We inspect power stations and switchgear halls for their operators. People now walk the rounds to read gauges and look for hot terminals. We need a wheeled inspection robot with an arm that does this overnight. The arm must aim a colour and a thermal camera at a target from the front, from the side, or past a pipe. Our own technicians will keep the robots running.

The halls are dry but dusty, with ramps, floor joints and 900 mm doors. The robot finds its way by looking all round, above everything it carries on patrol. Cooling air must be kept clean, and whatever catches the dust must be changed without tools. Anyone nearby must be able to stop the robot, and to push it away when it is dead.

The maker is a mid-sized special-machinery firm with its own assembly and test bay. Its regular suppliers cover machining, casting, forging, moulding, printing, sheet and tube work, extrusion, electronics and coating.

| Need | Target or limit |
|---|---|
| Number | 60 a year |
| Size on patrol | at most 1,100 long, 800 wide, 1,400 mm high |
| Turning round | in a 1.6 m aisle |
| Mass | at most 120 kg |
| Patrol speed | at least 1.3 m/s |
| Ramps | 8 degrees, including a stop downhill |
| Floor ledge | 10 mm under any one wheel, all wheels loaded |
| Arm work | at standstill, floor sloping up to 2 degrees |
| Arm load | 3 kg including cameras, 550 mm from the shoulder |
| Camera height | at least 1.3 m |
| Tool face | ISO 9409-1-50-4-M6 |
| Running time | 6 h on one charge, 48 V system |
| Touch ahead or behind | at 0.15 m/s, stops before a hard part touches |
| Existing dock | two sprung contacts, 136 and 172 mm above the floor, 12 A |

**Design reasoning**

**What the ramp and the aisle ask of the wheels**

I plan on 100 kg. On 8 degrees the slope pulls with 100 × 9.81 × sin 8 = 137 N, and speeding up at 2 m/s² takes 200 N more. On two driven wheels of 330 mm that is 337 × 0.165 / 2 = 28 N m each.

Four driven wheels with skid steering would share this load. At 100 kg, a 440 mm wheelbase and friction of 0.7, however, turning on the spot scrubs with 151 N m. That costs about 21 N m at each wheel before the robot goes anywhere. A driven axle in the middle, with casters at both ends, would resist tipping better. On a 10 mm ledge it lifts a driven wheel unless that wheel is sprung.

I choose two driven wheels in front and two casters behind. The casters share a folded steel rocker, so the body rests on three points. One caster on a 10 mm ledge tilts the rocker by 10 / 224, or 2.6 degrees. On reversing, the casters can swing toward each other and touch only 148 mm apart, which asks for 3.9; rubber buffers stop it at 4.5.

Each wheel has a 400 W servo of 1.27 N m on a 30 to 1 right-angle gearbox, good for 34 N m and 80 peak. At 520 degrees/s the robot runs 1.5 m/s. The wheel's weight goes into two 6205 bearings in a housing on the chassis wall, so the gearbox carries torque only.

**Keeping the tail down**

With nothing under the nose, a hard stop can lift the casters. I estimate the mass centre at 178 mm behind the axle and 402 high, still to be measured. A 2 m/s² stop on 8 degrees downhill tips with (2 + 1.365) × 402 = 1,353 against 9.715 × 178 = 1,729, per kilogram.

The 14 kg battery therefore lies low over the casters. Over the axle, the mass centre would move forward by 14 × 366 / 100 = 51 mm. The holding side would drop to 1,234, and the robot would tip. The front bumper's plate and rail are aluminium for the same reason; the rear ones are steel.

The robot drives only with the arm folded. The arm unfolds only with the wheel brakes closed. Keeping it folded above 3 degrees takes a tilt sensor, which isn't in the model yet.

**Six joints in two sizes**

A lifting column with a pan and tilt head would reach the height, but it cannot look round a pipe. Free choice of place and direction takes six axes. The links are 266, 256.5 and 102.5 mm, which gives a reach of 625.

At the wrist, 3 kg at the middle of the camera head acts 237 mm from J4. That is 7 N m, plus about 1.6 for the wrist itself, against a rated 10. At the shoulder, 3 kg held 625 mm out adds 3 × 9.81 × 0.625 = 18 N m, and with the arm's own weight I estimate 60.

J1 to J3 therefore get a size 20 strain wave reducer at 100 to 1, rated 52 N m and 107 peak. J4 to J6 get size 14. Large modules throughout would add 1.19 kg each in reducer, motor and brake. That puts at least 3 × 1.19 × 9.81 × 0.52 = 18 N m more on J2, which has no room for it.

The large brake holds 1.2 × 100 = 120 N m and closes without power. The 80 mm upper arm tube has 2.75 mm of wall where its ends are bored. The 107 N m peak bends it there with about 9 MPa.

**Making joints at 180 a year of each size**

A housing is a tee with an inner sleeve and ribs. Milling it from solid would turn most of the block into chips, and 180 a year of each size is few for a die casting tool. I have the housings investment cast in A356 and machine the seats. Casting asks for walls of 4 and 3 mm, shallow pockets and 1.5 mm of stock on the mouths. Flanges are turned 6061; rotor shafts are turned C45.

**A stiff box under a light skin**

The chassis is 6 mm 5052 plate, laser cut, folded and welded, then tapped. Arm and mast stand on one 12 mm 6061 plate across three bulkheads, so the deck carries neither. The skins are 2 mm folded sheet, which needs no tools of its own.

The deck is 0.9 m long and faceted. An injection mould of that size is too much for 60 a year, so it is thermoformed from 4 mm ABS. Between its end screws, 558 mm apart, it grows about 1.5 mm over 30 K. Holes of 6.6 for M5 screws allow 1.6. Wheel arches, grilles and the camera head's shell are printed in PA12.

The laser scanner stands on the mast. Its window starts at 1,174 mm, just above the folded camera head at 1,171.

**Stopping on touch**

At 0.2 m/s a stop takes 4 mm to switch the edge, 8 during 40 ms of relays and 0.2² / (2 × 2) = 10 mm of braking: 22 in all. Both safety edges are 48 mm deep. The front one's face stands 28 ahead of the charging block; an edge 32 deep on the same rail would leave only 12. The rear one leaves 40.5 to the deck along the straight part, and 29 at the deck's corners, 220 mm from the middle. There 32 deep would leave only about 12, and even a stop from 0.15 m/s takes 4 + 6 + 6 = 16.

The edges and both stop buttons act on one safety relay. It brakes at once and cuts wheel and arm power after 0.8 s; a stop from 1.5 m/s takes 0.75. A sprung key switch opens the wheel brakes for pushing.

**Power and leads**

A bought 48 V, 30 Ah pack holds 1,440 Wh. Patrol takes an estimated 215 W, or 1,290 Wh in 6 h. The arm's 48 V and CAN run through hollow joints from board to board. The camera cables run outside in a 22 mm hose that slides through a guide on the upper arm and one on the forearm. Servos, reducers, brakes, casters, cameras and safety units are bought.

**Building it and getting back in**

The frame comes first, then rocker, wheel drives, electronics tray and arm plate. Wheels, deck, mast and arm follow. Nose, rear panel, battery, side panels and rear bumper go on last, and come off with deck, mast, arm and wheels in place. Breaker and fuses sit behind a tail hatch. The side grilles unclip by hand to change the filter mats.

**Check against the brief**

- Number: the processes suit 60 a year; not costed.
- Size: met as modelled, 976 × 700 × 1,227 mm, which leaves 100 mm each side in a 900 mm door; to be checked with the longer safety edges.
- Aisle: met as modelled; the rear bumper sweeps a radius of 0.71 m, so 1.41 m across, which a longer edge will raise.
- Mass: about 100 kg, to be weighed.
- Speed: met, 1.5 m/s.
- Ramp: met on torque, and on grip by calculation for a clean floor only. The casters touch 478 mm behind the axle, so at a 2 m/s² start uphill the driven wheels would carry 100 × (9.715 × 300 − 3.365 × 402) / 478 = 327 N and have to pull 337. The controller therefore holds the start uphill, and the stop when backing down, to 0.7 m/s². Even with the casters swung forward, 402 mm behind the axle, the driven wheels then carry 100 × (9.715 × 224 − 2.065 × 402) / 402 = 335 N and pull 207, which asks for a friction of 0.62 against 0.7. Dust lowers that, so friction is to be measured on the ramps and the limits on them cut to suit. Backing down, the robot stays under 0.5 m/s, to stop within the relay's 0.8 s, and goes at 0.15 near anything: a touch then takes 4 + 6 + 16 = 26 mm of the rear edge's 29. Grip and the stop downhill rest on the estimated mass centre and are to be tested.
- Ledge: met, with 2.6 of 4.5 degrees while the casters trail, and 3.9 for a moment if they swing toward each other on reversing.
- Arm work on 2 degrees: to be tested. Even on 3 degrees I estimate 72 N m of stability against 40 from a hard stop of J2. Sideways reach is still to be worked out.
- Arm load: to be tested. With 3 kg held 625 mm out, J2's 60 N m is above the rated 52, though under the 64 that the reducer may carry on average. With the head stretched out in line its middle lies 760 mm out, which adds 4 N m and uses up that margin. The controller must keep the load within the 550 mm asked, measured level from the shoulder, where J2 holds at most 60 − 3 × 9.81 × 0.075 = 58 N m.
- Camera height: met, 590 + 157 + 266 + 256.5 + 102.5 + 103.5 = 1,475.5 mm.
- View all round: met, though barely; the scanner's window runs from 1,174 to 1,221 mm, with the folded head at 1,171.
- Tool face: met, with four M6 on a 50 mm circle, a 31.5 mm pilot and a 6 mm dowel hole.
- Aiming: not shown; the views that J6's 85 degrees and the mast leave are to be worked out. The head has no lamp, so the buyer must say how the halls are lit at night.
- Running time: to be tested with a new pack and missed with an aged one, with only a tenth in reserve for ageing and the safety scanners together. At four fifths of its capacity, the usual end of life, the pack lasts 1,152 / 215 = 5.4 h, so it must be larger.
- Touch: for things that cross the edges' height, 206 to 238 mm, met by calculation in front and at the rear, corners included, even at 0.2 m/s on the level, 22 mm against 28 and 29. Missed for anything lower or hanging higher, which the edges pass over or under. Missed for a narrow obstacle in line with a wheel: the front edge ends about 305 mm from the middle and the rear one at 322, the tyres at 322 and the hub nuts at 350. Both edges must reach past the hub nuts, with a second edge low at each end, clear of ramps and dock, and one on the deck's rim; above that, arm and mast need a guard of their own; size and sweep are to be worked out again.
- Dock: heights met, with the bars centred at 136 and 172 mm. The dock's contacts must reach 28 mm in under the front edge, which is to be tested. Leads of 2.5 mm² and 20 A diodes suit the 12 A; how warm the contacts get is to be measured.
- Dust: the mats change without tools; how clean the air inside stays is to be tested.
- Stop button: met, with one on each side of the deck. With one alone, a hand from the other side would have to reach past the folded arm. The second stands behind that arm, clear of the hose that lies on the deck there.
- Pushing: missed with a flat battery, as the wheel brakes need its current to open. Otherwise it takes the key, so not everyone nearby can do it, with the breaker on and both stop buttons released. The wheel servos must get brakes that a sprung lever outside opens without key or current, and the lever must trip the safety relay, so that neither wheels nor arm are driven meanwhile. How hard the robot then is to push through its gearboxes is to be tested.

Weak spots, all still open:
- At full speed the safety edges are too shallow. The robot relies on sonars and depth camera to slow it first. These are not safety devices, so a safety laser scanner at leg height must guard each end and stop the robot in time; its power comes out of the battery's reserve.
- Even when they reach past the wheel hubs, the edges guard only the ends, so a side touch is not sensed. Side edges must guard the tail's swing.
- Tipping is held off by interlocks, not by a support under the nose. Skids there must catch the robot if an interlock fails, at a height that still clears ramps. Under the skirt, 180 mm ahead of the axle and 44 high, they would touch only after about 16 degrees; the place from which they still catch a hard stop downhill is to be worked out and tried.
- Software keeps arm and hose clear of the mast, to be proven before release.
- The camera head's tail reaches back over the wrist, so J6 turns only about 85 degrees either way while the head is fitted. If that hides a view, the tail must be shortened.
- Changing the battery means taking off the rear bumper and a side panel, which the buyer has yet to agree to.

Open points, not yet in the model that follows:
- These hold up its release: safety scanners, larger battery, longer, lower, higher and side safety edges, a guard for arm and mast, nose skids, tilt sensor and brake lever. They add weight at both ends, so the mass centre and the tipping sums are to be worked out anew.

design.py (build123d, millimetres) builds the pieces and their assembly, and ends with product, the parts list, where each made piece names the folder of its shop programs. Its other words: bodies: what moves as one, the first standing still; joins: how the copies of a body hold; joints: a tree, each at 0 in the pose drawn; stops: copies that meet at the end of a range; couples: gears, screws, belts and cables; rolls: how it runs on the floor; cables: drawn only; order: each copy with the way it comes from, and how far; show: about six seconds of the product at work; along: threaded on before the wire is fixed; carries: the load of its use; yearly: how many are made in a year; spec: the ratings, loads, sizes and flows of such a product; drives: what moves each axis; tools: tool points with their payload. Part 1 of 5:

FILE: design.py
"""Wheeled inspection robot with a six-axis arm. x runs to the rear from the drive axle, z up from the floor."""

import math
from collections import defaultdict
from functools import cache, partial

from build123d import *


class Sizes:
    def __init__(self, **sizes):
        vars(self).update(sizes)


# ---------------------------------------------------------------- sizes: body
SKIN, SKIN_R = 2, 2  # panels: sheet and inside bend radius
SEAM = 0.4  # between neighbouring facets and panels
BODY_Y, BODY_TOP, BODY_BOTTOM = 260, 481, 114
NOSE_X, NOSE_Y, NOSE_CORNER_X = -242, 165, -159
NOSE_CREASE_Z, NOSE_TUCK_Z, NOSE_TUCK = 287, 255, 12
TAIL_X, TAIL_Y, TAIL_CORNER_X = 625, 205, 577
TAIL_CREASE_Z, TAIL_BOTTOM_Z, TAIL_TUCK = 323, 140, 81
SILL_X, SILL_RUN = 265, 18  # where the side's lower edge steps up for the casters
SKIRT_X, SKIRT_Y, SKIRT_CORNER_X = -187, 185, -114
HEM, NOSE_EAVE, SIDE_EAVE = 32, 16, 23  # the panels' flanges: inward, and outward under the deck's rim
HATCH_Z, HATCH_W, HATCH_H, TAIL_SWITCH_Y = 400, 230, 130, 165  # in the tail: hatch over the fuses, reset button and brake switch
VENT_X, VENT_Z, VENT_W, VENT_H, GRILLE_T = 376, 416, 116, 108, 11
LOUVRES, LOUVRE_W, LOUVRE_H, LOUVRE_PITCH, LOUVRE_FALL = 11, 84, 4.5, 8, 25
FAN, FAN_T, FAN_FLANGE, FAN_HOLES, FILTER, FILTER_T = 80, 25, 4, 71.5, 88, 7  # 80 mm fan behind a square filter mat
HOOK_X, HOOK_W, HOOK_T, HOOK_BARB, HOOK_PLAY = 48.5, 60, 1.5, 0.5, 0.2  # a hook along either side clips a grille into its panel
RECESS_X, RECESS_Z, RECESS_W, RECESS_H, RECESS_DEEP = 147, 443, 166, 52, 16
SOCKET_X, BUTTON_X = 120, 175
EYE_Z, EYE_W, EYE_H = 352, 104, 34  # window of the depth camera
SONAR_Y, SONAR_REAR_Z, SONAR_D = 125, 400, 12  # rear pair
ARCH_ROOT = [(-157, 335), (-98, 402), (107, 402), (212, 245)]
ARCH_RIM = [(-78, 354), (97, 354)]
ARCH_LIP = [(-122, 316), (-75, 344), (91, 344), (196, 230)]
ARCH_OUT, ARCH_WALL = 52, 3
CHEEK_EDGE, CHEEK_SCREWS = [(-50, 300), (-100, 224)], [(-88, 270), (-66, 315)]  # behind the tyre
ARCH_SCREWS = [(-80, 356), (10, 362), (96, 356)]
WHEEL_NOTCH = [(-80, 338), (80, 338), (172, 235)]  # clears the tyre, so that the panel comes off with the wheel on

DECK_T, DECK_R, DECK_RIM_Z, DECK_EDGE_Z, DECK_Z, DECK_DRAFT = 4, 8, 482, 510, 572, 1.5
DECK_PLAN = (-262, 640, 290, (114, 143), (74, 70))  # front, rear, half width, front and rear chamfer
DECK_TOP_PLAN = (-141, 556, 169, (60, 76), (18.5, 17.5))
HOOD_Z, HOOD_SLOPE_X, HOOD_END_X, HOOD_END_Z = 628, 30, 335, 584
HOOD_X, HOOD_Y, HOOD_END_Y, HOOD_CHAMFER, HOOD_LEAN = -134, 74, 52, 34, 24
DECK_SCREWS = [(x, y) for x in (-48, 205, 510) for y in (-138, 138)]
DECK_WASHER = (5.3, 10, 1)
LAMP_AT, STOP_AT, FAR_STOP_AT, GLAND_AT = (40, -128), (146, -138), (330, 138), (112, -48)
WHIP_AT, STUB_AT = (445, -120), (302, -134)
LAMP_D, LAMP_H, STOP_D, STOP_H, WHIP_H, STUB_H = 54, 44, 40, 34, 190, 103
STRIP_L, STRIP_H, STRIP_T = 130, 10, 2

MAST_X, MAST_SEAM_X, MAST_REAR_X, MAST_LEAN = 380, 466, 528, 18
MAST_Y, MAST_CHAMFER, MAST_TOP, MAST_CAP_Z = 85, 22, 1114, 1169
MAST_STRIP_Z, MAST_STRIP_W, MAST_STRIP_T, MAST_STRIP_SCREWS = 660, 40, 2, [(0, 1003), (0, 1048)]  # dark strip on the mast's front, up to the cap
SCANNER_X, SCANNER_D, SCANNER_TOP = 450, 68, 1227
HOSE_D, HOSE_Z, HOSE_Y, LEAD_D, LEAD_Y, ARM_LEAD_D = 22, 622, 8, 14, -36, 8  # conduits to the head and to the arm's foot, and the arm's supply

BUMPER_Z, BUMPER_D, BUMPER_T = 222, 32, 3
EDGE_DEEP, EDGE_WALL, BUMPER_RAIL_H = {"Front": 48, "Rear": 48}, 3, 20  # hollow safety edges on a flat rail, deep enough to stop in
FRONT_BUMPER = [(-182, -293), (-278, -210), (-278, 210), (-182, 293)]
REAR_BUMPER = [(384, 306), (666, 306), (666, -306), (384, -306)]
FRONT_BUMPER_R, REAR_BUMPER_R, SHELF_X = 160, 146, 290
REAR_BUMPER_SCREWS, TONGUE_SCREW, TONGUE_W = [(412, 200), (472, 196)], (472, 243), 20  # into the frame; above the shelf, into the panel
SHELF_DRAINS = [(606, y) for y in (-180, 180)]  # under the tail; the shelf is also held by them for chamfering and coating
DOCK_X, DOCK_BLOCK_X, DOCK_Y, DOCK_Z = -245, -266, 85, (118, 190)
CONTACT_Z, CONTACT_L, CONTACT_H, CONTACT_T, CONTACT_SUNK = (136, 172), 140, 14, 4, 4
CONTACT_WALL = 4  # of the block, behind the bars

# ---------------------------------------------------------------- sizes: frame
PLATE, PLATE_R = 6, 9  # frame plate and its inside bend radius
WALL_Y = BODY_Y - SKIN - PLATE  # inner face
FLOOR_Z, REAR_FLOOR_Z, STEP_X, TONGUE_X = BODY_BOTTOM + SKIN, 186, 268, -160
RING_Z, RING_W = BODY_TOP, 45
BULKHEAD_X, BULKHEAD_TOP_Y, BULKHEAD_FLANGE = {"Front": -106, "Middle": 44, "Rear": 500}, 100, 46
ARM_PLATE_T, ARM_PLATE_X, ARM_PLATE_Y = 12, (-144, 546), 92
ARM_PLATE_Z = DECK_Z - DECK_T - ARM_PLATE_T
TRAY_Z, TRAY_X, TRAY_Y, LEDGE_Y, TRAY_SLOT_X = 320, (58, 492), 212, 196, 254
BATTERY_X, BATTERY_Y, BATTERY = 366, 208, (204, 450, 96)  # middle and far end; it lies over the casters and slides out to the far side
RUNNER_X, RUNNER = 58, (20, 420, 15)

# ---------------------------------------------------------------- sizes: running gear
TYRE_D, TYRE_W, RIM_D, WHEEL_Y, SPOKES = 330, 56, 226, 294, 5
AXLE_Z = TYRE_D / 2
WHEEL_PCD, HUB_D, HUB_PILOT = 66, 88, 44
CASTER_X, CASTER_Y, CASTER_D, CASTER_W, CASTER_H, CASTER_TRAIL = 440, 112, 100, 32, 128, 38
ROCKER_T, ROCKER_W, ROCKER_L, PIVOT_Z, ROCK, BUFFER_Y = 4, 124, 324, 158, 4.5, 62

# ---------------------------------------------------------------- sizes: arm
ARM_X, ARM_Z = -62, 590  # J1 axis and mounting face
SHOULDER_H, UPPER_ARM, FOREARM, WRIST_SIDE, WRIST_STEP, FLANGE_REACH = 157, 266, 256.5, 119, 102.5, 94
POSE = Sizes(yaw=-5, upper=-6, fore=131, pan=17)
UPPER_TUBE, FORE_TUBE, LINK_WALL = 80, 70, 3
FOOT_D, FOOT_PCD, FOOT_T, COLLAR_D, PLUG_Z, PLUG_ANGLES = 140, 122, 12, 142, 654, (215, 345)
ELBOW_D, ELBOW_LEG, ELBOW_WALL = 92, 63, 4

# A joint's z is its axis and points to the output; the reducer seats on z = 0 and the branch lies along x.
SKIRT, OUTPUT_Z, JOINT_GAP, CAP_SLANT, STOCK = 18, 19, 0.5, 10, 1.5
LARGE = Sizes(
    name="Large", od=108, branch_z=-45, branch=70.5, socket=96, flange_t=10, band=11, band_t=1.5, rim_z=-91.5, cap_z=-110, cap_r=6, blend=2, radial=(4, 10),
    # inside
    wall=4, sleeve=82, pocket_z=-40, rib=12, sleeve_z=-56, passage=62, rear_pcd=86, rear_screw=(4, 20), rear_t=10.5, post_pcd=84,
    size=20, gear_od=95, gear_t=8, gear_pcd=84, gear_n=12, gear_body=74, gear_z=-25.5, gear_bore=21, gear_shaft=26,
    out_d=62, out_pcd=46, out_screw=(4, 12), in_z=-31.5, in_d=34, in_pcd=26, in_screw=2.5,
    stator=70, stack=18, stack_z=-32, winding=5, air=51, rotor=40, rim=2, bearing=(35, 47, 7), spring=(40, 0.5, 1.6), tube=(19, 17), tube_bearing=(25, 32, 4),
    brake=(68, 14), posts=(18, 6, 10), board_d=93, board_hole=20, phase_lead=1.8, link_pin_at=180, amps=8.2, rated=52, peak=107, speed=144,
)
SMALL = Sizes(
    name="Small", od=78, branch_z=-35.5, branch=48.5, socket=70, flange_t=8, band=9, band_t=1, rim_z=-78, cap_z=-95, cap_r=4, blend=1, radial=(3, 8),
    # inside
    wall=3, sleeve=60, pocket_z=-40, rib=10, sleeve_z=-48.5, passage=42, rear_pcd=60, rear_screw=(3, 16), rear_t=9.5, post_pcd=58,
    size=14, gear_od=70, gear_t=7, gear_pcd=62, gear_n=8, gear_body=54, gear_z=-26, gear_bore=14, gear_shaft=18,
    out_d=45, out_pcd=34, out_screw=(3, 10), in_z=-32.5, in_d=24, in_pcd=18, in_screw=2,
    stator=50, stack=8, stack_z=-35.5, winding=4, air=35, rotor=26, rim=1.6, bearing=(25, 37, 7), spring=(30, 0.35, 1.2), tube=(13, 11.4), tube_bearing=(16, 22, 4),
    brake=(50, 10), posts=(13, 6, 10), board_d=66, board_hole=14, phase_lead=1.4, link_pin_at=0, amps=3.4, rated=10, peak=30, speed=180,
)
RATIO, JOINT_RANGE = 100, 175
PIN_D, PIN_L, PIN_PROUD, PIN_SLOT = 4, 8, 2.5, 4.05  # a dowel in each spigot lies in a slot of its socket, under the band
ZERO_NOTCH = 1.5  # depth of the notch in a housing's rim; a 4 mm key laid in it and in the socket's slot sets the joint's zero
RADIAL_ANGLES, RIB_ANGLES, POST_ANGLES = range(30, 360, 60), range(45, 360, 90), range(60, 360, 120)
ZERO = {"J1": POSE.yaw, "J2": 90 - POSE.upper, "J3": POSE.upper - POSE.fore, "J4": 90 - POSE.fore, "J5": -90 - POSE.pan, "J6": 0}
ELBOW_Z = SKIRT + LARGE.branch + JOINT_GAP - (WRIST_SIDE - WRIST_STEP)  # the forearm's plane, from J3's seat
BOARD_T, EAR_T = 1.6, 1.5

# The head's x points forward from the tool flange's face, z up.
HEAD_X, HEAD_Y, HEAD_Z, HEAD_R, HEAD_WALL = (-82, 130), 68, (54, 153), 12, 2.5
BEZEL_X, BEZEL_PROUD = (68, 138), 3
SADDLE_X, SADDLE_R = -50, 71  # hollow under the head's tail, which lets J6 swing it further beside the wrist
WINDOWS = [(30, 58), (-34, 44)]  # y and diameter: colour camera, thermal camera
LENS_Z = sum(HEAD_Z) / 2

CLEAR = {2: 2.4, 2.5: 2.9, 3: 3.4, 4: 4.5, 5: 5.5, 6: 6.6, 8: 9}  # clearance holes
PITCH = {2: 0.4, 2.5: 0.45, 3: 0.5, 4: 0.7, 5: 0.8, 6: 1, 8: 1.25, 12: 1.75, 16: 2}
CLINCH = {4: (5.4, 7.9, 2), 6: (8.7, 11, 4)}  # shank, body, height
UP, DOWN = (Align.CENTER, Align.CENTER, Align.MIN), (Align.CENTER, Align.CENTER, Align.MAX)
CUT = Mode.SUBTRACT


# ---------------------------------------------------------------- features
def polar(r, degrees):
    return r * math.cos(math.radians(degrees)), r * math.sin(math.radians(degrees))


def circle_of(pcd, angles):
    return [polar(pcd / 2, a) for a in angles]


def evenly(count, start=0):
    return [start + k * 360 / count for k in range(count)]


def corners(dx, dy, x=0, y=0):
    return [(x + i * dx / 2, y + k * dy / 2) for i in (-1, 1) for k in (-1, 1)]


def both_sides(points):
    """An outline from its half with y < 0."""
    return [*points, *((p[0], -p[1], *p[2:]) for p in reversed(points))]


def octagon(x0, x1, y, front, rear):
    return both_sides([(x0, front[1] - y), (x0 + front[0], -y), (x1 - rear[0], -y), (x1, rear[1] - y)])


def frame(origin, z, x=None):
    return Plane(origin, x_dir=x, z_dir=z).location


def along_y(y):
    """A sketch plane with x and z as its axes; it looks toward -y."""
    return Plane.XZ.offset(-y)


def outline(points, plane=Plane.XY, r=0):
    if sum(a[0] * b[1] - b[0] * a[1] for a, b in zip(points, [*points[1:], points[0]])) < 0:
        points = points[::-1]
    with BuildSketch(plane) as sketch:
        Polygon(*points, align=None)
        if r:
            fillet(sketch.vertices(), r)
    return sketch.sketch


def rounded(w, h, r, at=(0, 0), plane=Plane.XY):
    with BuildSketch(plane) as sketch:
        with Locations(at):
            RectangleRounded(w, h, r)
    return sketch.sketch


def turn(steps, mode=Mode.ADD):
    """Revolves an outline of (diameter, z) about z."""
    revolve(outline([(d / 2, z) for d, z in steps], Plane.XZ), Axis.Z, mode=mode)


def disc(d, z0, z1, places=((0, 0),), mode=Mode.ADD, on=Location()):
    with Locations(*(on * Pos(*p, (z0 + z1) / 2) for p in places)):
        Cylinder(d / 2, abs(z1 - z0), mode=mode)


def holes(d, z0, z1, places=((0, 0),), on=Location()):
    disc(d, z0, z1, places, CUT, on)


def block(xs, ys, zs, mode=Mode.ADD, on=Location()):
    with Locations(on * Pos(sum(xs) / 2, sum(ys) / 2, sum(zs) / 2)):
        Box(*(abs(b - a) for a, b in (xs, ys, zs)), mode=mode)


def tapped(m, depth, mouths):
    """Blind threads along -z of each mouth; the core hole runs three pitches further."""
    with Locations(*mouths):
        Cylinder(m / 2, depth, align=DOWN, mode=CUT)
        Cylinder(round(m - PITCH[m], 1) / 2, depth + 3 * PITCH[m], align=DOWN, mode=CUT)


def countersunk(m, depth, mouths, sunk=0):
    """Holes for ISO 10642 screws along -z of each mouth."""
    top = 1.12 * m + sunk
    with Locations(*mouths):
        Cylinder(CLEAR[m] / 2, depth, align=DOWN, mode=CUT)
        Cone(CLEAR[m] / 2, top, top - CLEAR[m] / 2, align=DOWN, mode=CUT)


def mouths(places, z, down=False, on=Location()):
    """Screw places on a level face that looks up, or down."""
    return [on * Pos(*p, z) * Rot(180 * down, 0, 0) for p in places]


def radially(d, z, angles=RADIAL_ANGLES, on=Location()):
    return [on * Rot(0, 0, a) * Pos(d / 2, 0, z) * Rot(0, 90, 0) for a in angles]


def sides_of(facet):
    return list(zip(facet, [*facet[1:], facet[0]]))


def normal_of(facet):
    return sum((a.cross(b) for a, b in sides_of(facet)), Vector()).normalized()


def common_side(one, other):
    for i, (a, b) in enumerate(sides_of(one)):
        way = (b - a).normalized()
        for k, ends in enumerate(sides_of(other)):
            low, high = sorted((p - a).dot(way) for p in ends)
            if all((p - a).cross(way).length < 0.01 for p in ends) and min(high, (b - a).length) - max(low, 0) > 1:
                return i, k, way.dot(ends[1] - ends[0]) > 0


def set_back(facet, amounts):
    """The facet with each side moved in by its amount."""
    normal, ways = normal_of(facet), [(b - a).normalized() for a, b in sides_of(facet)]
    starts = [p + normal.cross(way) * amount for p, way, amount in zip(facet, ways, amounts)]
    return [starts[k] + ways[k] * ((starts[k - 1] - starts[k]).cross(ways[k - 1]).dot(normal) / ways[k].cross(ways[k - 1]).dot(normal)) for k in range(len(facet))]


def folded(facets, t, r, behind):
    """Sheet metal from the facets of one face. Each is bent from the first facet that it shares a side with,
    and stands a seam away from the others; the metal lies toward the point behind the first."""
    facets = [[Vector(p) for p in facet] for facet in facets]
    if normal_of(facets[0]).dot(Vector(behind) - facets[0][0]) > 0:
        facets[0].reverse()
    amounts, bends = [[0] * len(facet) for facet in facets], []
    for k, child in enumerate(facets):
        for count, i in enumerate(i for i in range(k) if common_side(facets[i], child)):
            if count == 0 and common_side(facets[i], child)[2]:
                child.reverse()
            mine, its, _ = common_side(facets[i], child)
            a, b = sides_of(facets[i])[mine]
            n1, n2 = normal_of(facets[i]), normal_of(child)
            angle, convex = n1.get_angle(n2), (b - a).cross(n1).dot(n2) > 0
            half = math.tan(math.radians(angle / 2))
            amounts[i][mine] = amounts[k][its] = t * convex * half + (SEAM / 2 if count else r * half)
            if count == 0:
                bends.append((i, mine, k, its, angle, convex))
    flats = [set_back(facet, amount) for facet, amount in zip(facets, amounts)]
    parts = [Solid.extrude(Face(Wire.make_polygon(flat)), normal_of(flat) * -t) for flat in flats]
    for i, mine, k, its, angle, convex in bends:
        (a, b), (c, d), n = sides_of(flats[i])[mine], sides_of(flats[k])[its], normal_of(flats[i])
        way = (b - a).normalized()
        start, end = a + way * max(0, (d - a).dot(way)), a + way * min((b - a).length, (c - a).dot(way))
        axis = Axis(start + n * (-r - t if convex else r), n.cross(normal_of(flats[k])))
        parts.append(Solid.revolve(Face(Wire.make_polygon([start, end, end - n * t, start - n * t])), angle, axis))
    return parts[0].fuse(*parts[1:]).solid()


def band(lower, upper):
    """The facets between two rows of points, the middle one first."""
    quads = [[a, b, d, c] for a, b, c, d in zip(lower, lower[1:], upper, upper[1:])]
    return sorted(quads, key=lambda quad: abs(sum(p[1] for p in quad)))


def flange(a, b, reach, short):
    """A facet that stands out by the vector reach from the side a-b, less short at each end."""
    way = (Vector(b) - Vector(a)).normalized() * short
    return [Vector(a) + way, Vector(b) - way, Vector(b) - way + Vector(reach), Vector(a) + way + Vector(reach)]


def hull(*rows):
    """A faceted solid through outlines of (x, y, z)."""
    return Solid.make_loft([Wire.make_polygon(row) for row in rows], ruled=True)


def at_height(points, z):
    return [(*p, z) for p in points]


def inset(points, amount):
    return [(p.X, p.Y) for p in set_back([Vector(*p, 0) for p in points], [amount] * len(points))]


# ---------------------------------------------------------------- standard parts
HEADS = {  # across and high
    "ISO4762": {2: (3.8, 2), 2.5: (4.5, 2.5), 3: (5.5, 3), 4: (7, 4), 5: (8.5, 5), 6: (10, 6), 8: (13, 8)},
    "ISO7380": {3: (5.7, 1.65), 4: (7.6, 2.2), 5: (9.5, 2.75)},
    "TAPPING": {2.9: (5.5, 2.4), 4.2: (8, 3.5), 4.8: (9.1, 4)},
}
NUTS = {3: (5.5, 2.4), 4: (7, 3.2), 8: (13, 6.8), 12: (18, 10.8), 16: (24, 14.8)}  # across flats and high
PANEL_NUTS = {8: (10, 2, 0.75), 10: (12, 2.5, 0.75), 12: (14, 2, 1), 16: (19, 2.8, 1.5), 20: (24, 3, 1.5), 22: (27, 3, 1.5), 25: (30, 3.5, 1.5)}  # and pitch
RINGS = {(25, 52, 15): 33.6, (25, 37, 7): 28.8, (35, 47, 7): 38.8, (25, 32, 4): 27.6, (16, 22, 4): 18.2}  # ball bearings: across the inner ring


def hexagon(flats, z0, z1, mode=Mode.ADD):
    with BuildSketch(Plane.XY.offset(z0)) as sketch:
        RegularPolygon(flats / 2, 6, major_radius=False)
    extrude(sketch.sketch, z1 - z0, mode=mode)


@cache
def make_screw(name):
    kind, size = SCREWS[name].split()
    d, length = map(float, size.lstrip("M").split("x"))
    with BuildPart() as screw:
        if kind == "ISO10642":
            top, neck = 0, [(2.24 * d, 0), (d, -0.62 * d)]
        elif kind == "ISO4017":
            hexagon(NUTS[d][0], 0, 0.66 * d)
            top, neck = 0, [(d, 0)]
        else:
            head, top = HEADS[kind][d]
            neck = [(0.9 * head, top), (head, 0.9 * top)] if kind == "ISO4762" else [(0.55 * head, top), (0.88 * head, 0.55 * top), (head, 0.2 * top)]
            neck += [(head, 0), (d, 0)]
        tip = [(d, 0.8 * d - length), (0.2 * d, -length)] if kind == "TAPPING" else [(d, 0.1 * d - length), (0.8 * d, -length)]
        turn([(0, top), *neck, *tip, (0, -length)])
        if kind != "ISO4017":
            hexagon((0.8 if kind == "ISO4762" else 0.6) * d, top - 0.35 * d, top, CUT)
    return screw.part


@cache
def make_nut(d, sizes=None):
    flats, high = (sizes or NUTS[d])[:2]
    with BuildPart() as nut:
        hexagon(flats, 0, high)
        holes(d, 0, high)
    return nut.part


@cache
def make_lock_nut(d):
    """ISO 10511, with its nylon insert."""
    flats, high = NUTS[d]
    top = high + max(0.3 * d, 1.8)
    with BuildPart() as nut:
        add(make_nut(d))
        turn([(d, high), (0.94 * flats, high), (0.8 * flats, top), (d, top)])
    return nut.part


@cache
def make_ring(bore, d, length):
    with BuildPart() as ring:
        turn([(bore, 0), (d, 0), (d, length), (bore, length)])
    return ring.part


@cache
def make_pin(d, length):
    with BuildPart() as pin:
        disc(d, 0, length)
        chamfer(pin.edges().filter_by(GeomType.CIRCLE), d / 10)
    return pin.part


@cache
def make_set_screw():
    with BuildPart() as screw:
        turn([(0, 0), (5, 0), (5, -5.25), (3.5, -6), (0, -6)])
        hexagon(2.5, -2, 0, CUT)
    return screw.part


def make_inner_ring(size):
    return make_ring(size[0], RINGS[size], size[2])


def make_outer_ring(size):
    return make_ring(RINGS[size] + 0.6, *size[1:])


@cache
def make_clinch_nut(m):
    shank, body, high = CLINCH[m]
    with BuildPart() as nut:
        turn([(m, -0.9), (shank, -0.9), (shank, 0), (body, 0), (body, high), (m, high)])
    return nut.part


def standoff_depth(length):
    return min(6, length - 1.5)


@cache
def make_standoff(length):
    with BuildPart() as standoff:
        hexagon(5.5, 0, length)
        disc(3, -6, 0)
        holes(3, length - standoff_depth(length), length)
    return standoff.part


@cache
def make_key(width, high, length):
    with BuildPart() as key:
        with BuildSketch():
            SlotOverall(length, width)
        extrude(amount=high)
    return key.part


# ---------------------------------------------------------------- body panels
INNER_Y = BODY_Y - SKIN - SEAM
NOSE_FOOT_Z = BUMPER_Z + BUMPER_T / 2
HEM_IN = HEM - 11  # screw line of the hidden flanges
HEM_Z = BODY_TOP - SKIN  # underside of the top flanges, which are screwed up into the frame's ring
NOSE_SCREWS = [(NOSE_X - NOSE_EAVE + 7, y) for y in (-110, 0, 110)]
NOSE_FOOT_SCREWS = [(NOSE_X + NOSE_TUCK + HEM_IN, y) for y in (-125, 125)]
TAIL_SCREWS = [(TAIL_X - HEM_IN, y) for y in (-84, 84)]  # reached through the hatch
SIDE_SCREWS = [(x, 10 - SIDE_EAVE - BODY_Y) for x in (-125, 215, 465)]
SILL_SCREWS = [(x, HEM_IN - BODY_Y) for x in (195, 235)]
SKIRT_SCREWS = [(SKIRT_X + 42, y) for y in (-140, 140)]
DOCK_SCREWS = corners(120, 44, 0, sum(DOCK_Z) / 2)
TAIL_SLOPE = Vector(-TAIL_TUCK, 0, TAIL_BOTTOM_Z - TAIL_CREASE_Z).normalized()
TAIL_OUT = Vector(-TAIL_SLOPE.Z, 0, TAIL_SLOPE.X)
TAIL_LOW_SCREWS = [frame(Vector(TAIL_X, y, TAIL_CREASE_Z) + TAIL_SLOPE * 115, TAIL_OUT, (0, 1, 0)) for y in (-150, 150)]
# The front sonars look level out of the undercut facet: each is clamped between two like wedges
NOSE_TILT, SONAR_WEDGE_D, SONAR_WEDGE_T = math.degrees(math.atan2(NOSE_TUCK, NOSE_CREASE_Z - NOSE_TUCK_Z)), 18, 4.5
SONAR_GRIP = 2 * SONAR_WEDGE_T + SKIN / math.cos(math.radians(NOSE_TILT))
SONARS = [frame((NOSE_X + NOSE_TUCK / 2 - SONAR_WEDGE_T, y, (NOSE_CREASE_Z + NOSE_TUCK_Z) / 2), (-1, 0, 0), (0, 1, 0)) for y in (-SONAR_Y, SONAR_Y)]
SONARS += [frame((TAIL_X, y, SONAR_REAR_Z), (1, 0, 0), (0, 1, 0)) for y in (-SONAR_Y, SONAR_Y)]
NEAR_SIDE = along_y(-BODY_Y).location  # x and z on the near side's face, third axis outward
FAN_SCREWS = corners(FAN_HOLES, FAN_HOLES, VENT_X, VENT_Z)
NOSE_FACE = frame((NOSE_X, 0, EYE_Z), (-1, 0, 0), (0, -1, 0))
HATCH_FACE, HATCH_SCREWS = frame((TAIL_X, 0, HATCH_Z), (1, 0, 0), (0, 1, 0)), corners(HATCH_W - 20, HATCH_H - 20)
TAIL_SWITCHES = {name: HATCH_FACE * Pos(side * TAIL_SWITCH_Y, 0) for name, side in (("Reset button", -1), ("Brake switch", 1))}
EYE_STUDS = [(side * (EYE_W / 2 + 10), 0) for side in (-1, 1)]
FRONT_LEAD, REAR_LEAD = (30, 197), frame(Vector(TAIL_X, 100, TAIL_CREASE_Z) + TAIL_SLOPE * 168, TAIL_OUT, (0, 1, 0))  # of the safety edges
EDGE_LEAD_D = {"Front": 2.5, "Rear": 3.5}


def end_row(x, y, corner_x, z, shift=0):
    """A level line round the nose or the tail, from one side panel to the other."""
    corner_x = x + (corner_x - x) * (INNER_Y - y) / (BODY_Y - y)
    return both_sides([(corner_x + shift, -INNER_Y, z), (x + shift, -y, z)])


@cache
def make_front_panel():
    top, crease, tuck, foot = (end_row(NOSE_X, NOSE_Y, NOSE_CORNER_X, z, shift) for z, shift in ((HEM_Z, 0), (NOSE_CREASE_Z, 0), (NOSE_TUCK_Z, NOSE_TUCK), (NOSE_FOOT_Z, NOSE_TUCK)))
    facets = [*band(crease, top), *band(tuck, crease), *band(foot, tuck), flange(*top[1:3], (-NOSE_EAVE, 0, 0), 25), flange(*foot[1:3], (HEM, 0, 0), 8)]
    with BuildPart() as panel:
        add(folded(facets, SKIN, SKIN_R, (0, 0, 400)))
        extrude(rounded(EYE_W, EYE_H, 6, (0, EYE_Z), Plane.YZ.offset(NOSE_X)), SKIN, mode=CUT)
        holes(3, -SKIN, 0, EYE_STUDS, NOSE_FACE)
        holes(CLEAR[4], HEM_Z, BODY_TOP, NOSE_SCREWS)
        holes(CLINCH[4][0], NOSE_FOOT_Z, NOSE_FOOT_Z + SKIN, NOSE_FOOT_SCREWS)
        for at in SONARS[:2]:
            with BuildSketch(Plane(at * Pos(0, 0, -SONAR_GRIP / 2) * Rot(-NOSE_TILT, 0, 0))):
                SlotOverall(SONAR_D + 2.2, SONAR_D + 0.3, rotation=90)
            extrude(amount=SKIN, both=True, mode=CUT)
    return panel.part


@cache
def make_sonar_wedge():
    """Its flat face lies on z = 0."""
    with BuildPart() as wedge:
        turn([(SONAR_D + 0.4, 0), (SONAR_WEDGE_D, 0), (SONAR_WEDGE_D, -2 * SONAR_WEDGE_T), (SONAR_D + 0.4, -2 * SONAR_WEDGE_T)])
        split(bisect_by=Plane(Pos(0, 0, -SONAR_WEDGE_T) * Rot(-NOSE_TILT, 0, 0)), keep=Keep.TOP)
    return wedge.part


@cache
def make_rear_panel():
    top, crease, foot = (end_row(TAIL_X, TAIL_Y, TAIL_CORNER_X, z, shift) for z, shift in ((BODY_TOP, 0), (TAIL_CREASE_Z, 0), (TAIL_BOTTOM_Z, -TAIL_TUCK)))
    with BuildPart() as panel:
        add(folded([*band(crease, top), *band(foot, crease), flange(*top[1:3], (-HEM, 0, 0), 8)], SKIN, SKIN_R, (0, 0, 400)))
        holes(CLEAR[4], HEM_Z, BODY_TOP, TAIL_SCREWS)
        extrude(rounded(HATCH_W - 40, HATCH_H - 30, 10, plane=Plane(HATCH_FACE)), -SKIN, mode=CUT)
        holes(CLINCH[4][0], -SKIN, 0, HATCH_SCREWS, HATCH_FACE)
        for at in TAIL_LOW_SCREWS:
            holes(CLEAR[4], -SKIN, 0, on=at)
        holes(10.2, -SKIN, 0, on=REAR_LEAD)
        for at in TAIL_SWITCHES.values():
            holes(22.3, -SKIN, 0, on=at)
        for at in SONARS[2:]:
            holes(SONAR_D + 0.3, -SKIN, 0, on=at)
    return panel.part


@cache
def make_hatch():
    """The main breaker's front stands in its window, so that the lever is worked from outside."""
    (y,), width, _ = MODULES["Main breaker"]
    with BuildPart() as hatch:
        extrude(rounded(HATCH_W, HATCH_H, 8), SKIN)
        extrude(rounded(width + 2, MODULE_NOSE + 2, 1, (y, 0)), SKIN, mode=CUT)
        holes(CLEAR[4], 0, SKIN, HATCH_SCREWS)
    return hatch.part


@cache
def make_side_panel(near=True):
    sill = [(WHEEL_NOTCH[-1][0], BODY_BOTTOM), (SILL_X, BODY_BOTTOM)]
    edge = [(NOSE_CORNER_X, HEM_Z), (NOSE_CORNER_X, NOSE_CREASE_Z), (NOSE_CORNER_X + NOSE_TUCK, NOSE_TUCK_Z), *WHEEL_NOTCH, *sill,
            (SILL_X + SILL_RUN, TAIL_BOTTOM_Z), (TAIL_CORNER_X - TAIL_TUCK, TAIL_BOTTOM_Z), (TAIL_CORNER_X, TAIL_CREASE_Z), (TAIL_CORNER_X, HEM_Z)]
    face, sill = ([(x, -BODY_Y, z) for x, z in row] for row in (edge, sill))
    with BuildPart() as panel:
        add(folded([face, flange(face[0], face[-1], (0, -SIDE_EAVE, 0), 20), flange(*sill, (0, HEM, 0), 8)], SKIN, SKIN_R, (0, 0, 400)))
        holes(CLEAR[4], HEM_Z, BODY_TOP, SIDE_SCREWS)
        holes(CLEAR[4], BODY_BOTTOM, BODY_BOTTOM + SKIN, SILL_SCREWS)
        holes(FAN - 4, -SKIN, 0, [(VENT_X, VENT_Z)], NEAR_SIDE)
        holes(CLEAR[4], -SKIN, 0, ARCH_SCREWS + FAN_SCREWS, NEAR_SIDE)
        with BuildSketch(along_y(-BODY_Y)):
            with Locations((VENT_X, VENT_Z)), GridLocations(2 * (HOOK_X + HOOK_PLAY - HOOK_T), 1, 2, 1):
                Rectangle(2 * HOOK_T, HOOK_W + 2 * HOOK_PLAY)
        extrude(amount=-SKIN, mode=CUT)
        holes(CLEAR[5], -SKIN, 0, REAR_BUMPER_SCREWS, NEAR_SIDE)
        holes(CLINCH[4][0], -SKIN, 0, [TONGUE_SCREW], NEAR_SIDE)
        if near:
            extrude(rounded(RECESS_W, RECESS_H, 3, (RECESS_X, RECESS_Z), along_y(-BODY_Y)), -SKIN, mode=CUT)
        else:
            mirror(about=Plane.XZ, mode=Mode.REPLACE)
    return panel.part


@cache
def make_wheel_cheek():
    """The side's white face in front of the tyre."""
    corner, nose_x = WHEEL_NOTCH[0], NOSE_CORNER_X + NOSE_TUCK
    edge = [(nose_x, CHEEK_EDGE[1][1]), (nose_x, NOSE_TUCK_Z), corner, (CHEEK_EDGE[0][0], corner[1]), *CHEEK_EDGE][::-1]
    with BuildPart() as cheek:
        extrude(outline(inset(edge, SEAM), Plane.XZ), SKIN)
        holes(CLEAR[4], 0, SKIN, CHEEK_SCREWS, Plane.XZ.location)
    return cheek.part


@cache
def make_skirt():
    foot, top = (end_row(SKIRT_X, SKIRT_Y, SKIRT_CORNER_X, z) for z in (BODY_BOTTOM, BUMPER_Z - BUMPER_T / 2 - SEAM))
    on_face = Plane.YZ.offset(SKIRT_X).location
    with BuildPart() as skirt:
        add(folded([*band(foot, top), flange(*foot[1:3], (54, 0, 0), 8)], SKIN, SKIN_R, (0, 0, 170)))
        holes(CLEAR[4], BODY_BOTTOM, BODY_BOTTOM + SKIN, SKIRT_SCREWS)
        holes(CLEAR[4], 0, SKIN, DOCK_SCREWS, on_face)
        holes(44, 0, SKIN, [(0, sum(DOCK_Z) / 2)], on_face)  # charging leads
        holes(6, 0, SKIN, [FRONT_LEAD], on_face)
    return skirt.part


def arch_body(wall):
    """Three facets that lean out over the tyre and end in a narrow lip."""
    with BuildPart() as body:
        extrude(outline(inset([*ARCH_LIP, *ARCH_ROOT[::-1]], wall), along_y(-BODY_Y)), ARCH_OUT - wall)
        for a, b, rim in zip(ARCH_ROOT, ARCH_ROOT[1:], (ARCH_RIM[0], *ARCH_RIM)):
            facet = [Vector(b[0], -BODY_Y, b[1]), Vector(a[0], -BODY_Y, a[1]), Vector(rim[0], -BODY_Y - ARCH_OUT, rim[1])]
            out = normal_of(facet)
            split(bisect_by=Plane(facet[0] + out * (1.5 - wall * 1.6), z_dir=out), keep=Keep.BOTTOM)
    return body.part


@cache
def make_wheel_arch(near=True):
    with BuildPart() as arch:
        add(arch_body(0))
        add(arch_body(ARCH_WALL), mode=CUT)
        disc(10, 0, ARCH_OUT, ARCH_SCREWS, on=NEAR_SIDE)
        add(arch_body(0), mode=Mode.INTERSECT)
        holes(3.1, 0, 12, ARCH_SCREWS, NEAR_SIDE)
        if not near:
            mirror(about=Plane.XZ, mode=Mode.REPLACE)
    return arch.part


@cache
def make_grille():
    """Stands on the panel at z = 0, over the filter mat. Its barbs slope both ways: it goes on with about 30 N, and comes off by a notch with about 35."""
    root, tip, crest = GRILLE_T - 2, -SKIN - 5, HOOK_X + HOOK_PLAY + HOOK_BARB
    hook = [(HOOK_X - HOOK_T, root), (HOOK_X, root), (HOOK_X, 0.3 - SKIN), (crest, -SKIN - 0.75), (crest, -SKIN - 1), (HOOK_X - 0.3, tip), (HOOK_X - HOOK_T, tip)]
    sine, cosine = polar(1, LOUVRE_FALL)[::-1]
    with BuildPart() as grille:
        loft([rounded(VENT_W, VENT_H, 4), rounded(VENT_W - 14, VENT_H - 14, 3, plane=Plane.XY.offset(GRILLE_T))])
        extrude(rounded(FILTER + 0.5, FILTER + 0.5, 1), FILTER_T, mode=CUT)
        with BuildSketch(Plane.XY.offset(GRILLE_T)):
            with Locations((0, -1)), GridLocations(1, LOUVRE_PITCH, 1, LOUVRES):
                RectangleRounded(LOUVRE_W, LOUVRE_H, 1.5)
        extrude(amount=(GRILLE_T - FILTER_T) / cosine, dir=(0, sine, -cosine), mode=CUT)
        for side in (-1, 1):
            block((-12, 12), (side * (VENT_H / 2 - 5), side * VENT_H / 2), (0, 3), CUT)
            block((side * FILTER / 2, side * (HOOK_X + 1.2)), (-HOOK_W / 2 - 1, HOOK_W / 2 + 1), (0, root), CUT)
            extrude(outline([(side * x, z) for x, z in hook], along_y(0)), HOOK_W / 2, both=True)
    return grille.part


def make_filter_mat():
    with BuildPart() as mat:
        extrude(rounded(FILTER, FILTER, 1), FILTER_T)
    return mat.part


@cache
def make_switch_recess():
    """A tray with slanted ends, flush with the panel at z = 0."""
    w, h, wall = RECESS_W - SEAM, RECESS_H - SEAM, 2
    with BuildPart() as recess:
        extrude(rounded(w, h, 3), -RECESS_DEEP - wall)
        extrude(rounded(w + 14, h + 14, 5, plane=Plane.XY.offset(-SKIN)), -wall)
        add(hull(at_height(inset(corners(w, h)[:2] + corners(w, h)[:1:-1], wall), 0), at_height([(-58, -22), (-58, 22), (58, 22), (58, -22)], -RECESS_DEEP)), mode=CUT)
        holes(22.3, -RECESS_DEEP - wall, 0, [(SOCKET_X - RECESS_X, 0), (BUTTON_X - RECESS_X, 0)])
    return recess.part


# ---------------------------------------------------------------- deck
HOOD_BACK = Plane((HOOD_SLOPE_X, 0, HOOD_Z), x_dir=(HOOD_END_X - HOOD_SLOPE_X, 0, HOOD_END_Z - HOOD_Z), z_dir=(HOOD_Z - HOOD_END_Z, 0, HOOD_END_X - HOOD_SLOPE_X))
HOOD_GLAND = HOOD_BACK.location * Pos(GLAND_AT[0] - HOOD_SLOPE_X, GLAND_AT[1])


def hood(wall):
    """The raised hood round the arm's foot; it falls toward the mast."""
    top = both_sides([(HOOD_X, HOOD_CHAMFER - HOOD_Y), (HOOD_X + HOOD_CHAMFER, -HOOD_Y), (HOOD_SLOPE_X, -HOOD_Y), (HOOD_END_X, -HOOD_END_Y)])
    lean, low = HOOD_LEAN / (HOOD_Z - DECK_Z), DECK_EDGE_Z + 10
    with BuildPart() as body:
        add(hull(*(at_height(inset(top, wall * math.hypot(1, lean) - lean * (HOOD_Z - z)), z) for z in (low, HOOD_Z - wall))))
        split(bisect_by=HOOD_BACK.offset(-wall), keep=Keep.BOTTOM)
        fillet([edge for edge in body.edges() if edge.center().Z > low + 1], DECK_R - wall)
    return body.part


@cache
def deck_form(wall=0, low=DECK_RIM_Z):
    """The deck's outside, or with its wall the tool that it is drawn over."""
    rim, top = octagon(*DECK_PLAN), octagon(*DECK_TOP_PLAN)
    rows = [at_height(inset(rim, -DECK_DRAFT), DECK_RIM_Z), at_height(rim, DECK_EDGE_Z), at_height(top, DECK_Z)]
    with BuildPart() as form:
        extrude(outline(inset(rim, -20), Plane.XY.offset(low)), DECK_Z - wall - low)
        for lower, upper in zip(rows, rows[1:]):
            for (a, b), (c, d) in zip(sides_of(lower), sides_of(upper)):
                out = normal_of([Vector(p) for p in (a, b, d, c)])
                split(bisect_by=Plane(Vector(a) - out * wall, z_dir=out), keep=Keep.BOTTOM)
        fillet([edge for edge in form.edges() if edge.center().Z > low + 1], DECK_R - wall)
        add(hood(wall))
    return form.part


def mast_plan(z=DECK_Z - DECK_T):
    rear = MAST_REAR_X + MAST_LEAN * (z - DECK_Z + DECK_T) / (MAST_TOP - DECK_Z + DECK_T)
    return octagon(MAST_X, rear, MAST_Y, (MAST_CHAMFER,) * 2, (MAST_CHAMFER,) * 2)


def light_strips():
    """On the rim's two front chamfers: x along the rim, z outward."""
    rim, places = octagon(*DECK_PLAN), []
    for a, b in (rim[:2], rim[-2:]):
        a, b = Vector(*a, 0), Vector(*b, 0)
        level = (b - a).cross(Vector(0, 0, 1)).normalized()
        middle = (a + b) / 2 + level * (DECK_DRAFT / 2) + Vector(0, 0, (DECK_RIM_Z + DECK_EDGE_Z) / 2)
        places.append(frame(middle, level * (DECK_EDGE_Z - DECK_RIM_Z) + Vector(0, 0, DECK_DRAFT), b - a))
    return places


DECK_HOLES = [(LAMP_AT, 22.3), (STOP_AT, 22.3), (FAR_STOP_AT, 22.3), (WHIP_AT, 8.3), (STUB_AT, 12.3)]
FOOT_HOLE = LARGE.od + 4


@cache
def make_deck():
    with BuildPart() as deck:
        add(deck_form())
        add(deck_form(DECK_T), mode=CUT)
        holes(FOOT_HOLE, HOOD_Z - DECK_T, HOOD_Z, [(ARM_X, 0)])
        extrude(outline(inset(mast_plan(), -SEAL_GAP), Plane.XY.offset(DECK_Z), r=4), -DECK_T, mode=CUT)
        holes(CLEAR[6], DECK_Z - DECK_T, DECK_Z, DECK_SCREWS)  # wide of the M5 screws, so that the ABS can grow
        for at, d in DECK_HOLES:
            holes(d, DECK_Z - DECK_T, DECK_Z, [at])
        holes(16.3, -DECK_T, 0, on=HOOD_GLAND)
        for at in light_strips():
            holes(4, -DECK_T - 1, 0, on=at)
    return deck.part


@cache
def make_foot_collar():
    """A cone on the hood at z = 0 that closes the gap round the arm's foot."""
    bore, high = LARGE.od, 42
    with BuildPart() as collar:
        turn([(COLLAR_D - 10, 0), (COLLAR_D - 9, 0.6), (COLLAR_D, 0.6), (COLLAR_D, 4), (bore + 12, high - 14), (bore + 4, high), (bore, high), (bore, high - 8), (bore + 7, high - 15), (COLLAR_D - 17, 5), (COLLAR_D - 17, 3), (bore + 6, 3), (bore + 6, 0)])
        for at in radially(LARGE.od + 20, PLUG_Z - HOOD_Z, PLUG_ANGLES):
            holes(24, -25, 15, on=at)
    return collar.part


# ---------------------------------------------------------------- mast
MAST_Z = DECK_Z - DECK_T
MAST_BOLTS = corners(100, 100, (MAST_X + MAST_REAR_X) / 2)
SCANNER_Z = MAST_TOP - 6  # top of the mast's head plate
SCANNER_BODY, SCANNER_LID, SCANNER_SCREWS = 106, 80, corners(90, 40, SCANNER_X)
CAP_SCREW_AT = (MAST_SEAM_X + 8, 1139)
MAST_FRONT = frame((MAST_X, 0, 0), (-1, 0, 0), (0, -1, 0))  # its second axis is z


@cache
def make_mast_half(front=True):
    rows = [both_sides([(MAST_SEAM_X, -MAST_Y, z), *at_height(mast_plan(z)[1::-1] if front else mast_plan(z)[2:4], z)]) for z in (MAST_Z, MAST_TOP)]
    with BuildPart() as half:
        add(folded(band(*rows), SKIN, SKIN_R, (MAST_SEAM_X, 0, 800)))
        if front:
            holes(25.3, -SKIN, 0, [(-HOSE_Y, HOSE_Z)], MAST_FRONT)
            holes(20.3, -SKIN, 0, [(-LEAD_Y, HOSE_Z)], MAST_FRONT)
            holes(CLINCH[4][0], -SKIN, 0, MAST_STRIP_SCREWS, MAST_FRONT)
    return half.part


SEAL_T, SEAL_GAP = 3, 2  # foam round the mast's foot and the scanner's neck, squeezed by a third


@cache
def make_mast_seal():
    with BuildPart() as seal:
        extrude(outline(inset(mast_plan(), -SEAL_T), Plane.XY.offset(MAST_Z), r=SKIN + SKIN_R + SEAL_T), DECK_T)
        extrude(outline(mast_plan(), Plane.XY.offset(MAST_Z), r=SKIN + SKIN_R), DECK_T, mode=CUT)
    return seal.part


def make_scanner_seal():
    return make_ring(SCANNER_LID, SCANNER_LID + 10, SEAL_T)


@cache
def make_mast_foot():
    with BuildPart() as foot:
        extrude(outline(inset(mast_plan(), SKIN + 0.05), Plane.XY.offset(MAST_Z), r=3), PLATE)
        holes(CLEAR[8], MAST_Z, MAST_Z + PLATE, MAST_BOLTS)
        holes(56, MAST_Z, MAST_Z + PLATE, [((MAST_X + MAST_REAR_X) / 2, 0)])
    return foot.part


@cache
def make_mast_head_plate():
    low = SCANNER_Z - PLATE
    with BuildPart() as plate:
        extrude(outline(inset(mast_plan(low), SKIN + 0.05), Plane.XY.offset(low), r=3), PLATE)
        holes(18, low, SCANNER_Z, MAST_BOLTS)  # for the key
        holes(30, low, SCANNER_Z, [(SCANNER_X, 0)])
        holes(4, low, SCANNER_Z, SCANNER_SCREWS)
    return plate.part


@cache
def make_mast_cap():
    plan, wall, proud = mast_plan(MAST_TOP), 3, 1.6
    with BuildPart() as cap:
        extrude(outline(inset(plan, -proud), Plane.XY.offset(MAST_TOP), r=3), MAST_CAP_Z - MAST_TOP)
        chamfer(cap.edges().group_by(Axis.Z)[-1], 1.5)
        extrude(outline(inset(plan, SKIN + 0.6), Plane.XY.offset(MAST_TOP), r=2), -4)  # spigot
        extrude(outline(inset(plan, SKIN + 2.2), Plane.XY.offset(MAST_TOP - 4), r=2), 10, mode=CUT)
        extrude(outline(inset(plan, wall - proud), Plane.XY.offset(MAST_TOP + 6), r=2), MAST_CAP_Z - MAST_TOP - wall - 6, mode=CUT)
        tongue = [(MAST_SEAM_X + dx, MAST_TOP + dz) for dx, dz in ((-24, 2), (-12, -62), (12, -62), (24, 2))]
        for side in (-1, 1):
            extrude(outline(tongue, along_y(side * (MAST_Y + 0.3))), proud - 0.3, dir=(0, side, 0))
            on_side = frame((0, side * (MAST_Y + proud), 0), (0, side, 0), (-side, 0, 0))
            seat = [(-side * CAP_SCREW_AT[0], CAP_SCREW_AT[1])]
            disc(14, -1, SCANNER_BODY / 2 - MAST_Y - proud, seat, on=on_side)  # bears on the scanner's side
            holes(CLEAR[4], 0, -40, seat, on_side)
            block((MAST_SEAM_X - 0.5, MAST_SEAM_X + 0.5), (side * (MAST_Y + proud - 0.4), side * (MAST_Y + proud)), (tongue[1][1], MAST_CAP_Z), CUT)  # the mast's seam runs on over the cap
        holes(SCANNER_LID + 2, MAST_CAP_Z - wall, MAST_CAP_Z, [(SCANNER_X, 0)])
    return cap.part


@cache
def make_mast_strip():
    half = MAST_STRIP_W / 2
    with BuildPart() as strip:
        block((-half, half), (MAST_STRIP_Z, MAST_TOP - SEAM), (0, MAST_STRIP_T))
        fillet(strip.edges().filter_by(Axis.Z).group_by(Axis.Y)[0], 18)
        holes(CLEAR[5], 0, MAST_STRIP_T, MAST_STRIP_SCREWS)  # wide of the M4 screws, so that the acrylic can grow
    return strip.part

# ---------------------------------------------------------------- bumpers and charging contacts
BUMPERS = {"Front": (FRONT_BUMPER, FRONT_BUMPER_R), "Rear": (REAR_BUMPER, REAR_BUMPER_R)}


def bumper_line(end, inward):
    """Corners and radius of a bumper's middle line, or of a line so far behind it."""
    points, r = BUMPERS[end]
    ways = [(Vector(b) - Vector(a)).normalized() for a, b in zip(points, points[1:])]
    ends = [Vector(points[k]) + ways[k].cross(Vector(0, 0, 1)) * inward for k in (0, -1)]
    middle = set_back([Vector(p) for p in points], [inward] * 4)[1:3]
    return [(p.X, p.Y) for p in (ends[0], *middle, ends[1])], r - inward


def bumper_path(end, inward=0):
    points, r = bumper_line(end, inward)
    with BuildLine(mode=Mode.PRIVATE) as path:
        FilletPolyline(*at_height(points, BUMPER_Z), radius=r)
    return path.wire()


def across(path):
    """The plane across the start of a bumper; its x points away from the body."""
    return Plane(path @ 0, x_dir=Vector(0, 0, 1).cross(path % 0), z_dir=path % 0)


def edge_foot(end):
    return EDGE_DEEP[end] - BUMPER_D / 2


def bumper_rail_path(end):
    return bumper_path(end, edge_foot(end) + BUMPER_T / 2)


@cache
def make_bumper_rail(end):
    path = bumper_rail_path(end)
    with BuildPart() as rail:
        with BuildSketch(across(path)):
            Rectangle(BUMPER_T, BUMPER_RAIL_H)
        sweep(path=path)
    return rail.part


def edge_section(end, wall, path):
    r = BUMPER_D / 2 - wall
    with BuildSketch(across(path)) as section:
        Circle(r)
        Rectangle(edge_foot(end) - wall, 2 * r, align=(Align.MAX, Align.CENTER))
    return section.sketch


def edge_lead(end):
    """Where the lead leaves the edge's underside."""
    return Vector(BUMPERS[end][0][1][0], FRONT_LEAD[0] if end == "Front" else REAR_LEAD.position.Y, BUMPER_Z - BUMPER_D / 2)


@cache
def make_safety_edge(end):
    """A hollow profile with closed ends; it switches at 4 mm, and the rest of its chamber is overtravel."""
    path, lead = bumper_path(end), edge_lead(end)
    with BuildPart() as edge:
        sweep(edge_section(end, 0, path), path)
        sweep(edge_section(end, EDGE_WALL, path), path, mode=CUT)
        for way, at in ((path % 0, path @ 0), (-(path % 1), path @ 1)):
            extrude(edge.faces().filter_by(GeomType.PLANE).sort_by_distance(at)[0].without_holes(), EDGE_WALL, dir=way)
        holes(EDGE_LEAD_D[end] + 0.5, lead.Z, BUMPER_Z, [(lead.X, lead.Y)])
    return edge.part


def bumper_back(end):
    return edge_foot(end) + BUMPER_T + 0.1


def inside_bumper(end):
    """The plan of what lies within a bumper's rail."""
    edge, r = bumper_line(end, bumper_back(end))
    with BuildSketch(Plane.XY.offset(BUMPER_Z - BUMPER_T / 2)) as plan:
        add(outline(edge))
        fillet([v for v in plan.vertices() if min(math.dist((v.X, v.Y), p) for p in edge[1:3]) < 0.01], r)
    return plan.sketch


FRONT_BUMPER_SCREWS = [(y, BUMPER_Z - 28) for y in (-190, -70, 70, 190)]


@cache
def make_front_bumper_plate():
    top, root_x, y = BUMPER_Z + BUMPER_T / 2, BULKHEAD_X["Front"], 225
    with BuildPart() as plate:
        face = at_height(both_sides([(FRONT_BUMPER[0][0], -y), (root_x, -y)]), top)
        add(folded([face, flange(*face[1:3], (0, 0, -44), 0)], BUMPER_T, BUMPER_T, (0, 0, 0)))
        extrude(inside_bumper("Front"), BUMPER_T)
        extrude(rounded(44, 120, 10, (-150, 0), Plane.XY.offset(top)), -BUMPER_T, mode=CUT)  # cables
        holes(CLEAR[4], top - BUMPER_T, top, NOSE_FOOT_SCREWS)
        holes(CLEAR[5], -BUMPER_T, 0, FRONT_BUMPER_SCREWS, Plane.YZ.offset(root_x).location)
    return plate.part


@cache
def make_rear_bumper_plate():
    top, start_x, edge_y = BUMPER_Z + BUMPER_T / 2, REAR_BUMPER[0][0], REAR_BUMPER[0][1] - bumper_back("Rear")
    tuck = TAIL_TUCK * (TAIL_CREASE_Z - top) / (TAIL_CREASE_Z - TAIL_BOTTOM_Z) - 1
    body = both_sides([(SHELF_X, -BODY_Y - SEAM), (TAIL_CORNER_X - tuck, -BODY_Y - SEAM), (TAIL_X - tuck, -TAIL_Y)])
    with BuildPart() as plate:
        extrude(inside_bumper("Rear"), BUMPER_T)
        extrude(outline(both_sides([(SHELF_X, -BODY_Y - 4), (start_x - 20, -edge_y), (start_x, -edge_y)]), Plane.XY.offset(top)), -BUMPER_T)
        extrude(outline(body, Plane.XY.offset(top)), -BUMPER_T, mode=CUT)
        extrude(rounded(TONGUE_W + 1, 2 * (BODY_Y + BUMPER_T + SEAM), 0.5, (TONGUE_SCREW[0], 0), Plane.XY.offset(top)), -BUMPER_T, mode=CUT)
        holes(CLEAR[5], top - BUMPER_T, top, SHELF_DRAINS)
    return plate.part


@cache
def make_bumper_lug():
    """Welded under the rear bumper's plate, with a tongue up through its notch; its second axis is z."""
    ((first_x, _), (last_x, screw_z)), (x, z) = REAR_BUMPER_SCREWS, TONGUE_SCREW
    with BuildPart() as lug:
        block((first_x - 20, last_x + 20), (screw_z - 11, BUMPER_Z - BUMPER_T / 2), (0, BUMPER_T))
        block((x - TONGUE_W / 2, x + TONGUE_W / 2), (screw_z, z + 8), (0, BUMPER_T))
        levels = lug.edges().filter_by(Axis.Z).group_by(Axis.Y)
        fillet(levels[0] + levels[-1], 4)
        holes(CLEAR[5], 0, BUMPER_T, [*REAR_BUMPER_SCREWS, TONGUE_SCREW])
    return lug.part


DOCK_FACE = frame((DOCK_X, 0, 0), (-1, 0, 0), (0, -1, 0))  # its second axis is z
CONTACT_SCREWS = [(y, z) for z in CONTACT_Z for y in (-35, 35)]
CONTACT_LUG = -15  # each bar's lead has a screw of its own, which clamps metal on metal
DOCK_BLOCK_SCREWS = corners(150, 0, 0, sum(DOCK_Z) / 2)[::2]


@cache
def make_dock_box():
    deep, middle = SKIRT_X - DOCK_X, sum(DOCK_Z) / 2
    with BuildPart() as box:
        extrude(rounded(2 * DOCK_Y, 96, 3, (0, BODY_BOTTOM + 48), Plane(DOCK_FACE)), -deep)
        extrude(rounded(2 * DOCK_Y - 6, 90, 2, (0, BODY_BOTTOM + 48), Plane(DOCK_FACE).offset(-3)), -deep, mode=CUT)
        disc(10, -deep, -3, DOCK_SCREWS, on=DOCK_FACE)
        disc(10, -16, -3, DOCK_BLOCK_SCREWS, on=DOCK_FACE)
        holes(3.1, -deep, 13 - deep, DOCK_SCREWS, DOCK_FACE)
        holes(3.1, -14, 0, DOCK_BLOCK_SCREWS, DOCK_FACE)
        extrude(rounded(96, 54, 6, (0, middle), Plane(DOCK_FACE)), -3, mode=CUT)
        holes(10, -3, 0, [(-FRONT_LEAD[0], FRONT_LEAD[1])], DOCK_FACE)
    return box.part


@cache
def make_dock_block():
    thick = DOCK_X - DOCK_BLOCK_X
    with BuildPart() as piece:
        extrude(rounded(2 * DOCK_Y, DOCK_Z[1] - DOCK_Z[0], 4, (0, sum(DOCK_Z) / 2), Plane(DOCK_FACE)), thick)
        chamfer(piece.faces().sort_by(Axis.X)[0].edges(), 2)
        extrude(rounded(110, 58, 6, (0, sum(DOCK_Z) / 2), Plane(DOCK_FACE)), thick - CONTACT_SUNK - CONTACT_WALL, mode=CUT)
        for z in CONTACT_Z:
            extrude(rounded(CONTACT_L + 0.6, CONTACT_H + 0.6, 2, (0, z), Plane(DOCK_FACE).offset(thick)), -CONTACT_SUNK, mode=CUT)
            extrude(rounded(46, CONTACT_H - 2, 3, (CONTACT_LUG + 16, z), Plane(DOCK_FACE)), thick, mode=CUT)  # for the lug
        holes(CLEAR[4], 0, thick, CONTACT_SCREWS + DOCK_BLOCK_SCREWS, DOCK_FACE)
        holes(9, 4, thick, DOCK_BLOCK_SCREWS, DOCK_FACE)
    return piece.part


@cache
def make_contact():
    with BuildPart() as contact:
        extrude(rounded(CONTACT_L, CONTACT_H, 2), CONTACT_T)
        holes(4, 0, CONTACT_T, [(CONTACT_LUG, 0), *((y, 0) for y, _ in CONTACT_SCREWS[:2])])
    return contact.part


LUG_W, LUG_T, LUG_END, LUG_TUBE, WAVE_WASHER = 8, 1.6, 14, 4.2, (4.3, 9, 0.5)


@cache
def make_lug():
    """Tube terminal for 2.5 mm2; the wire leaves along x."""
    tube = Plane.YZ.location * Pos(0, LUG_TUBE / 2)
    with BuildPart() as lug:
        extrude(rounded(LUG_W + 5, LUG_W, 3.9, (2.5, 0)), LUG_T)
        disc(LUG_TUBE, LUG_END - 7, LUG_END, on=tube)
        holes(2.6, LUG_END - 5, LUG_END, on=tube)
        holes(4.3, 0, LUG_T)
    return lug.part


# ---------------------------------------------------------------- frame
FLOOR_TOP, REAR_FLOOR_TOP, TRAY_TOP = FLOOR_Z + PLATE, REAR_FLOOR_Z + PLATE, TRAY_Z + PLATE
WALL_X = (BULKHEAD_X["Front"], BULKHEAD_X["Rear"] + PLATE)
RUNNER_Z, RUNNER_Y = REAR_FLOOR_TOP + SKIN, BATTERY_Y - RUNNER[1] / 2
BATTERY_Z = RUNNER_Z + RUNNER[2]
RUNNER_HOLES = [(0, -150), (0, 150)]
RUNNER_SCREWS = [(BATTERY_X + side * RUNNER_X, RUNNER_Y + y) for side in (-1, 1) for _, y in RUNNER_HOLES]
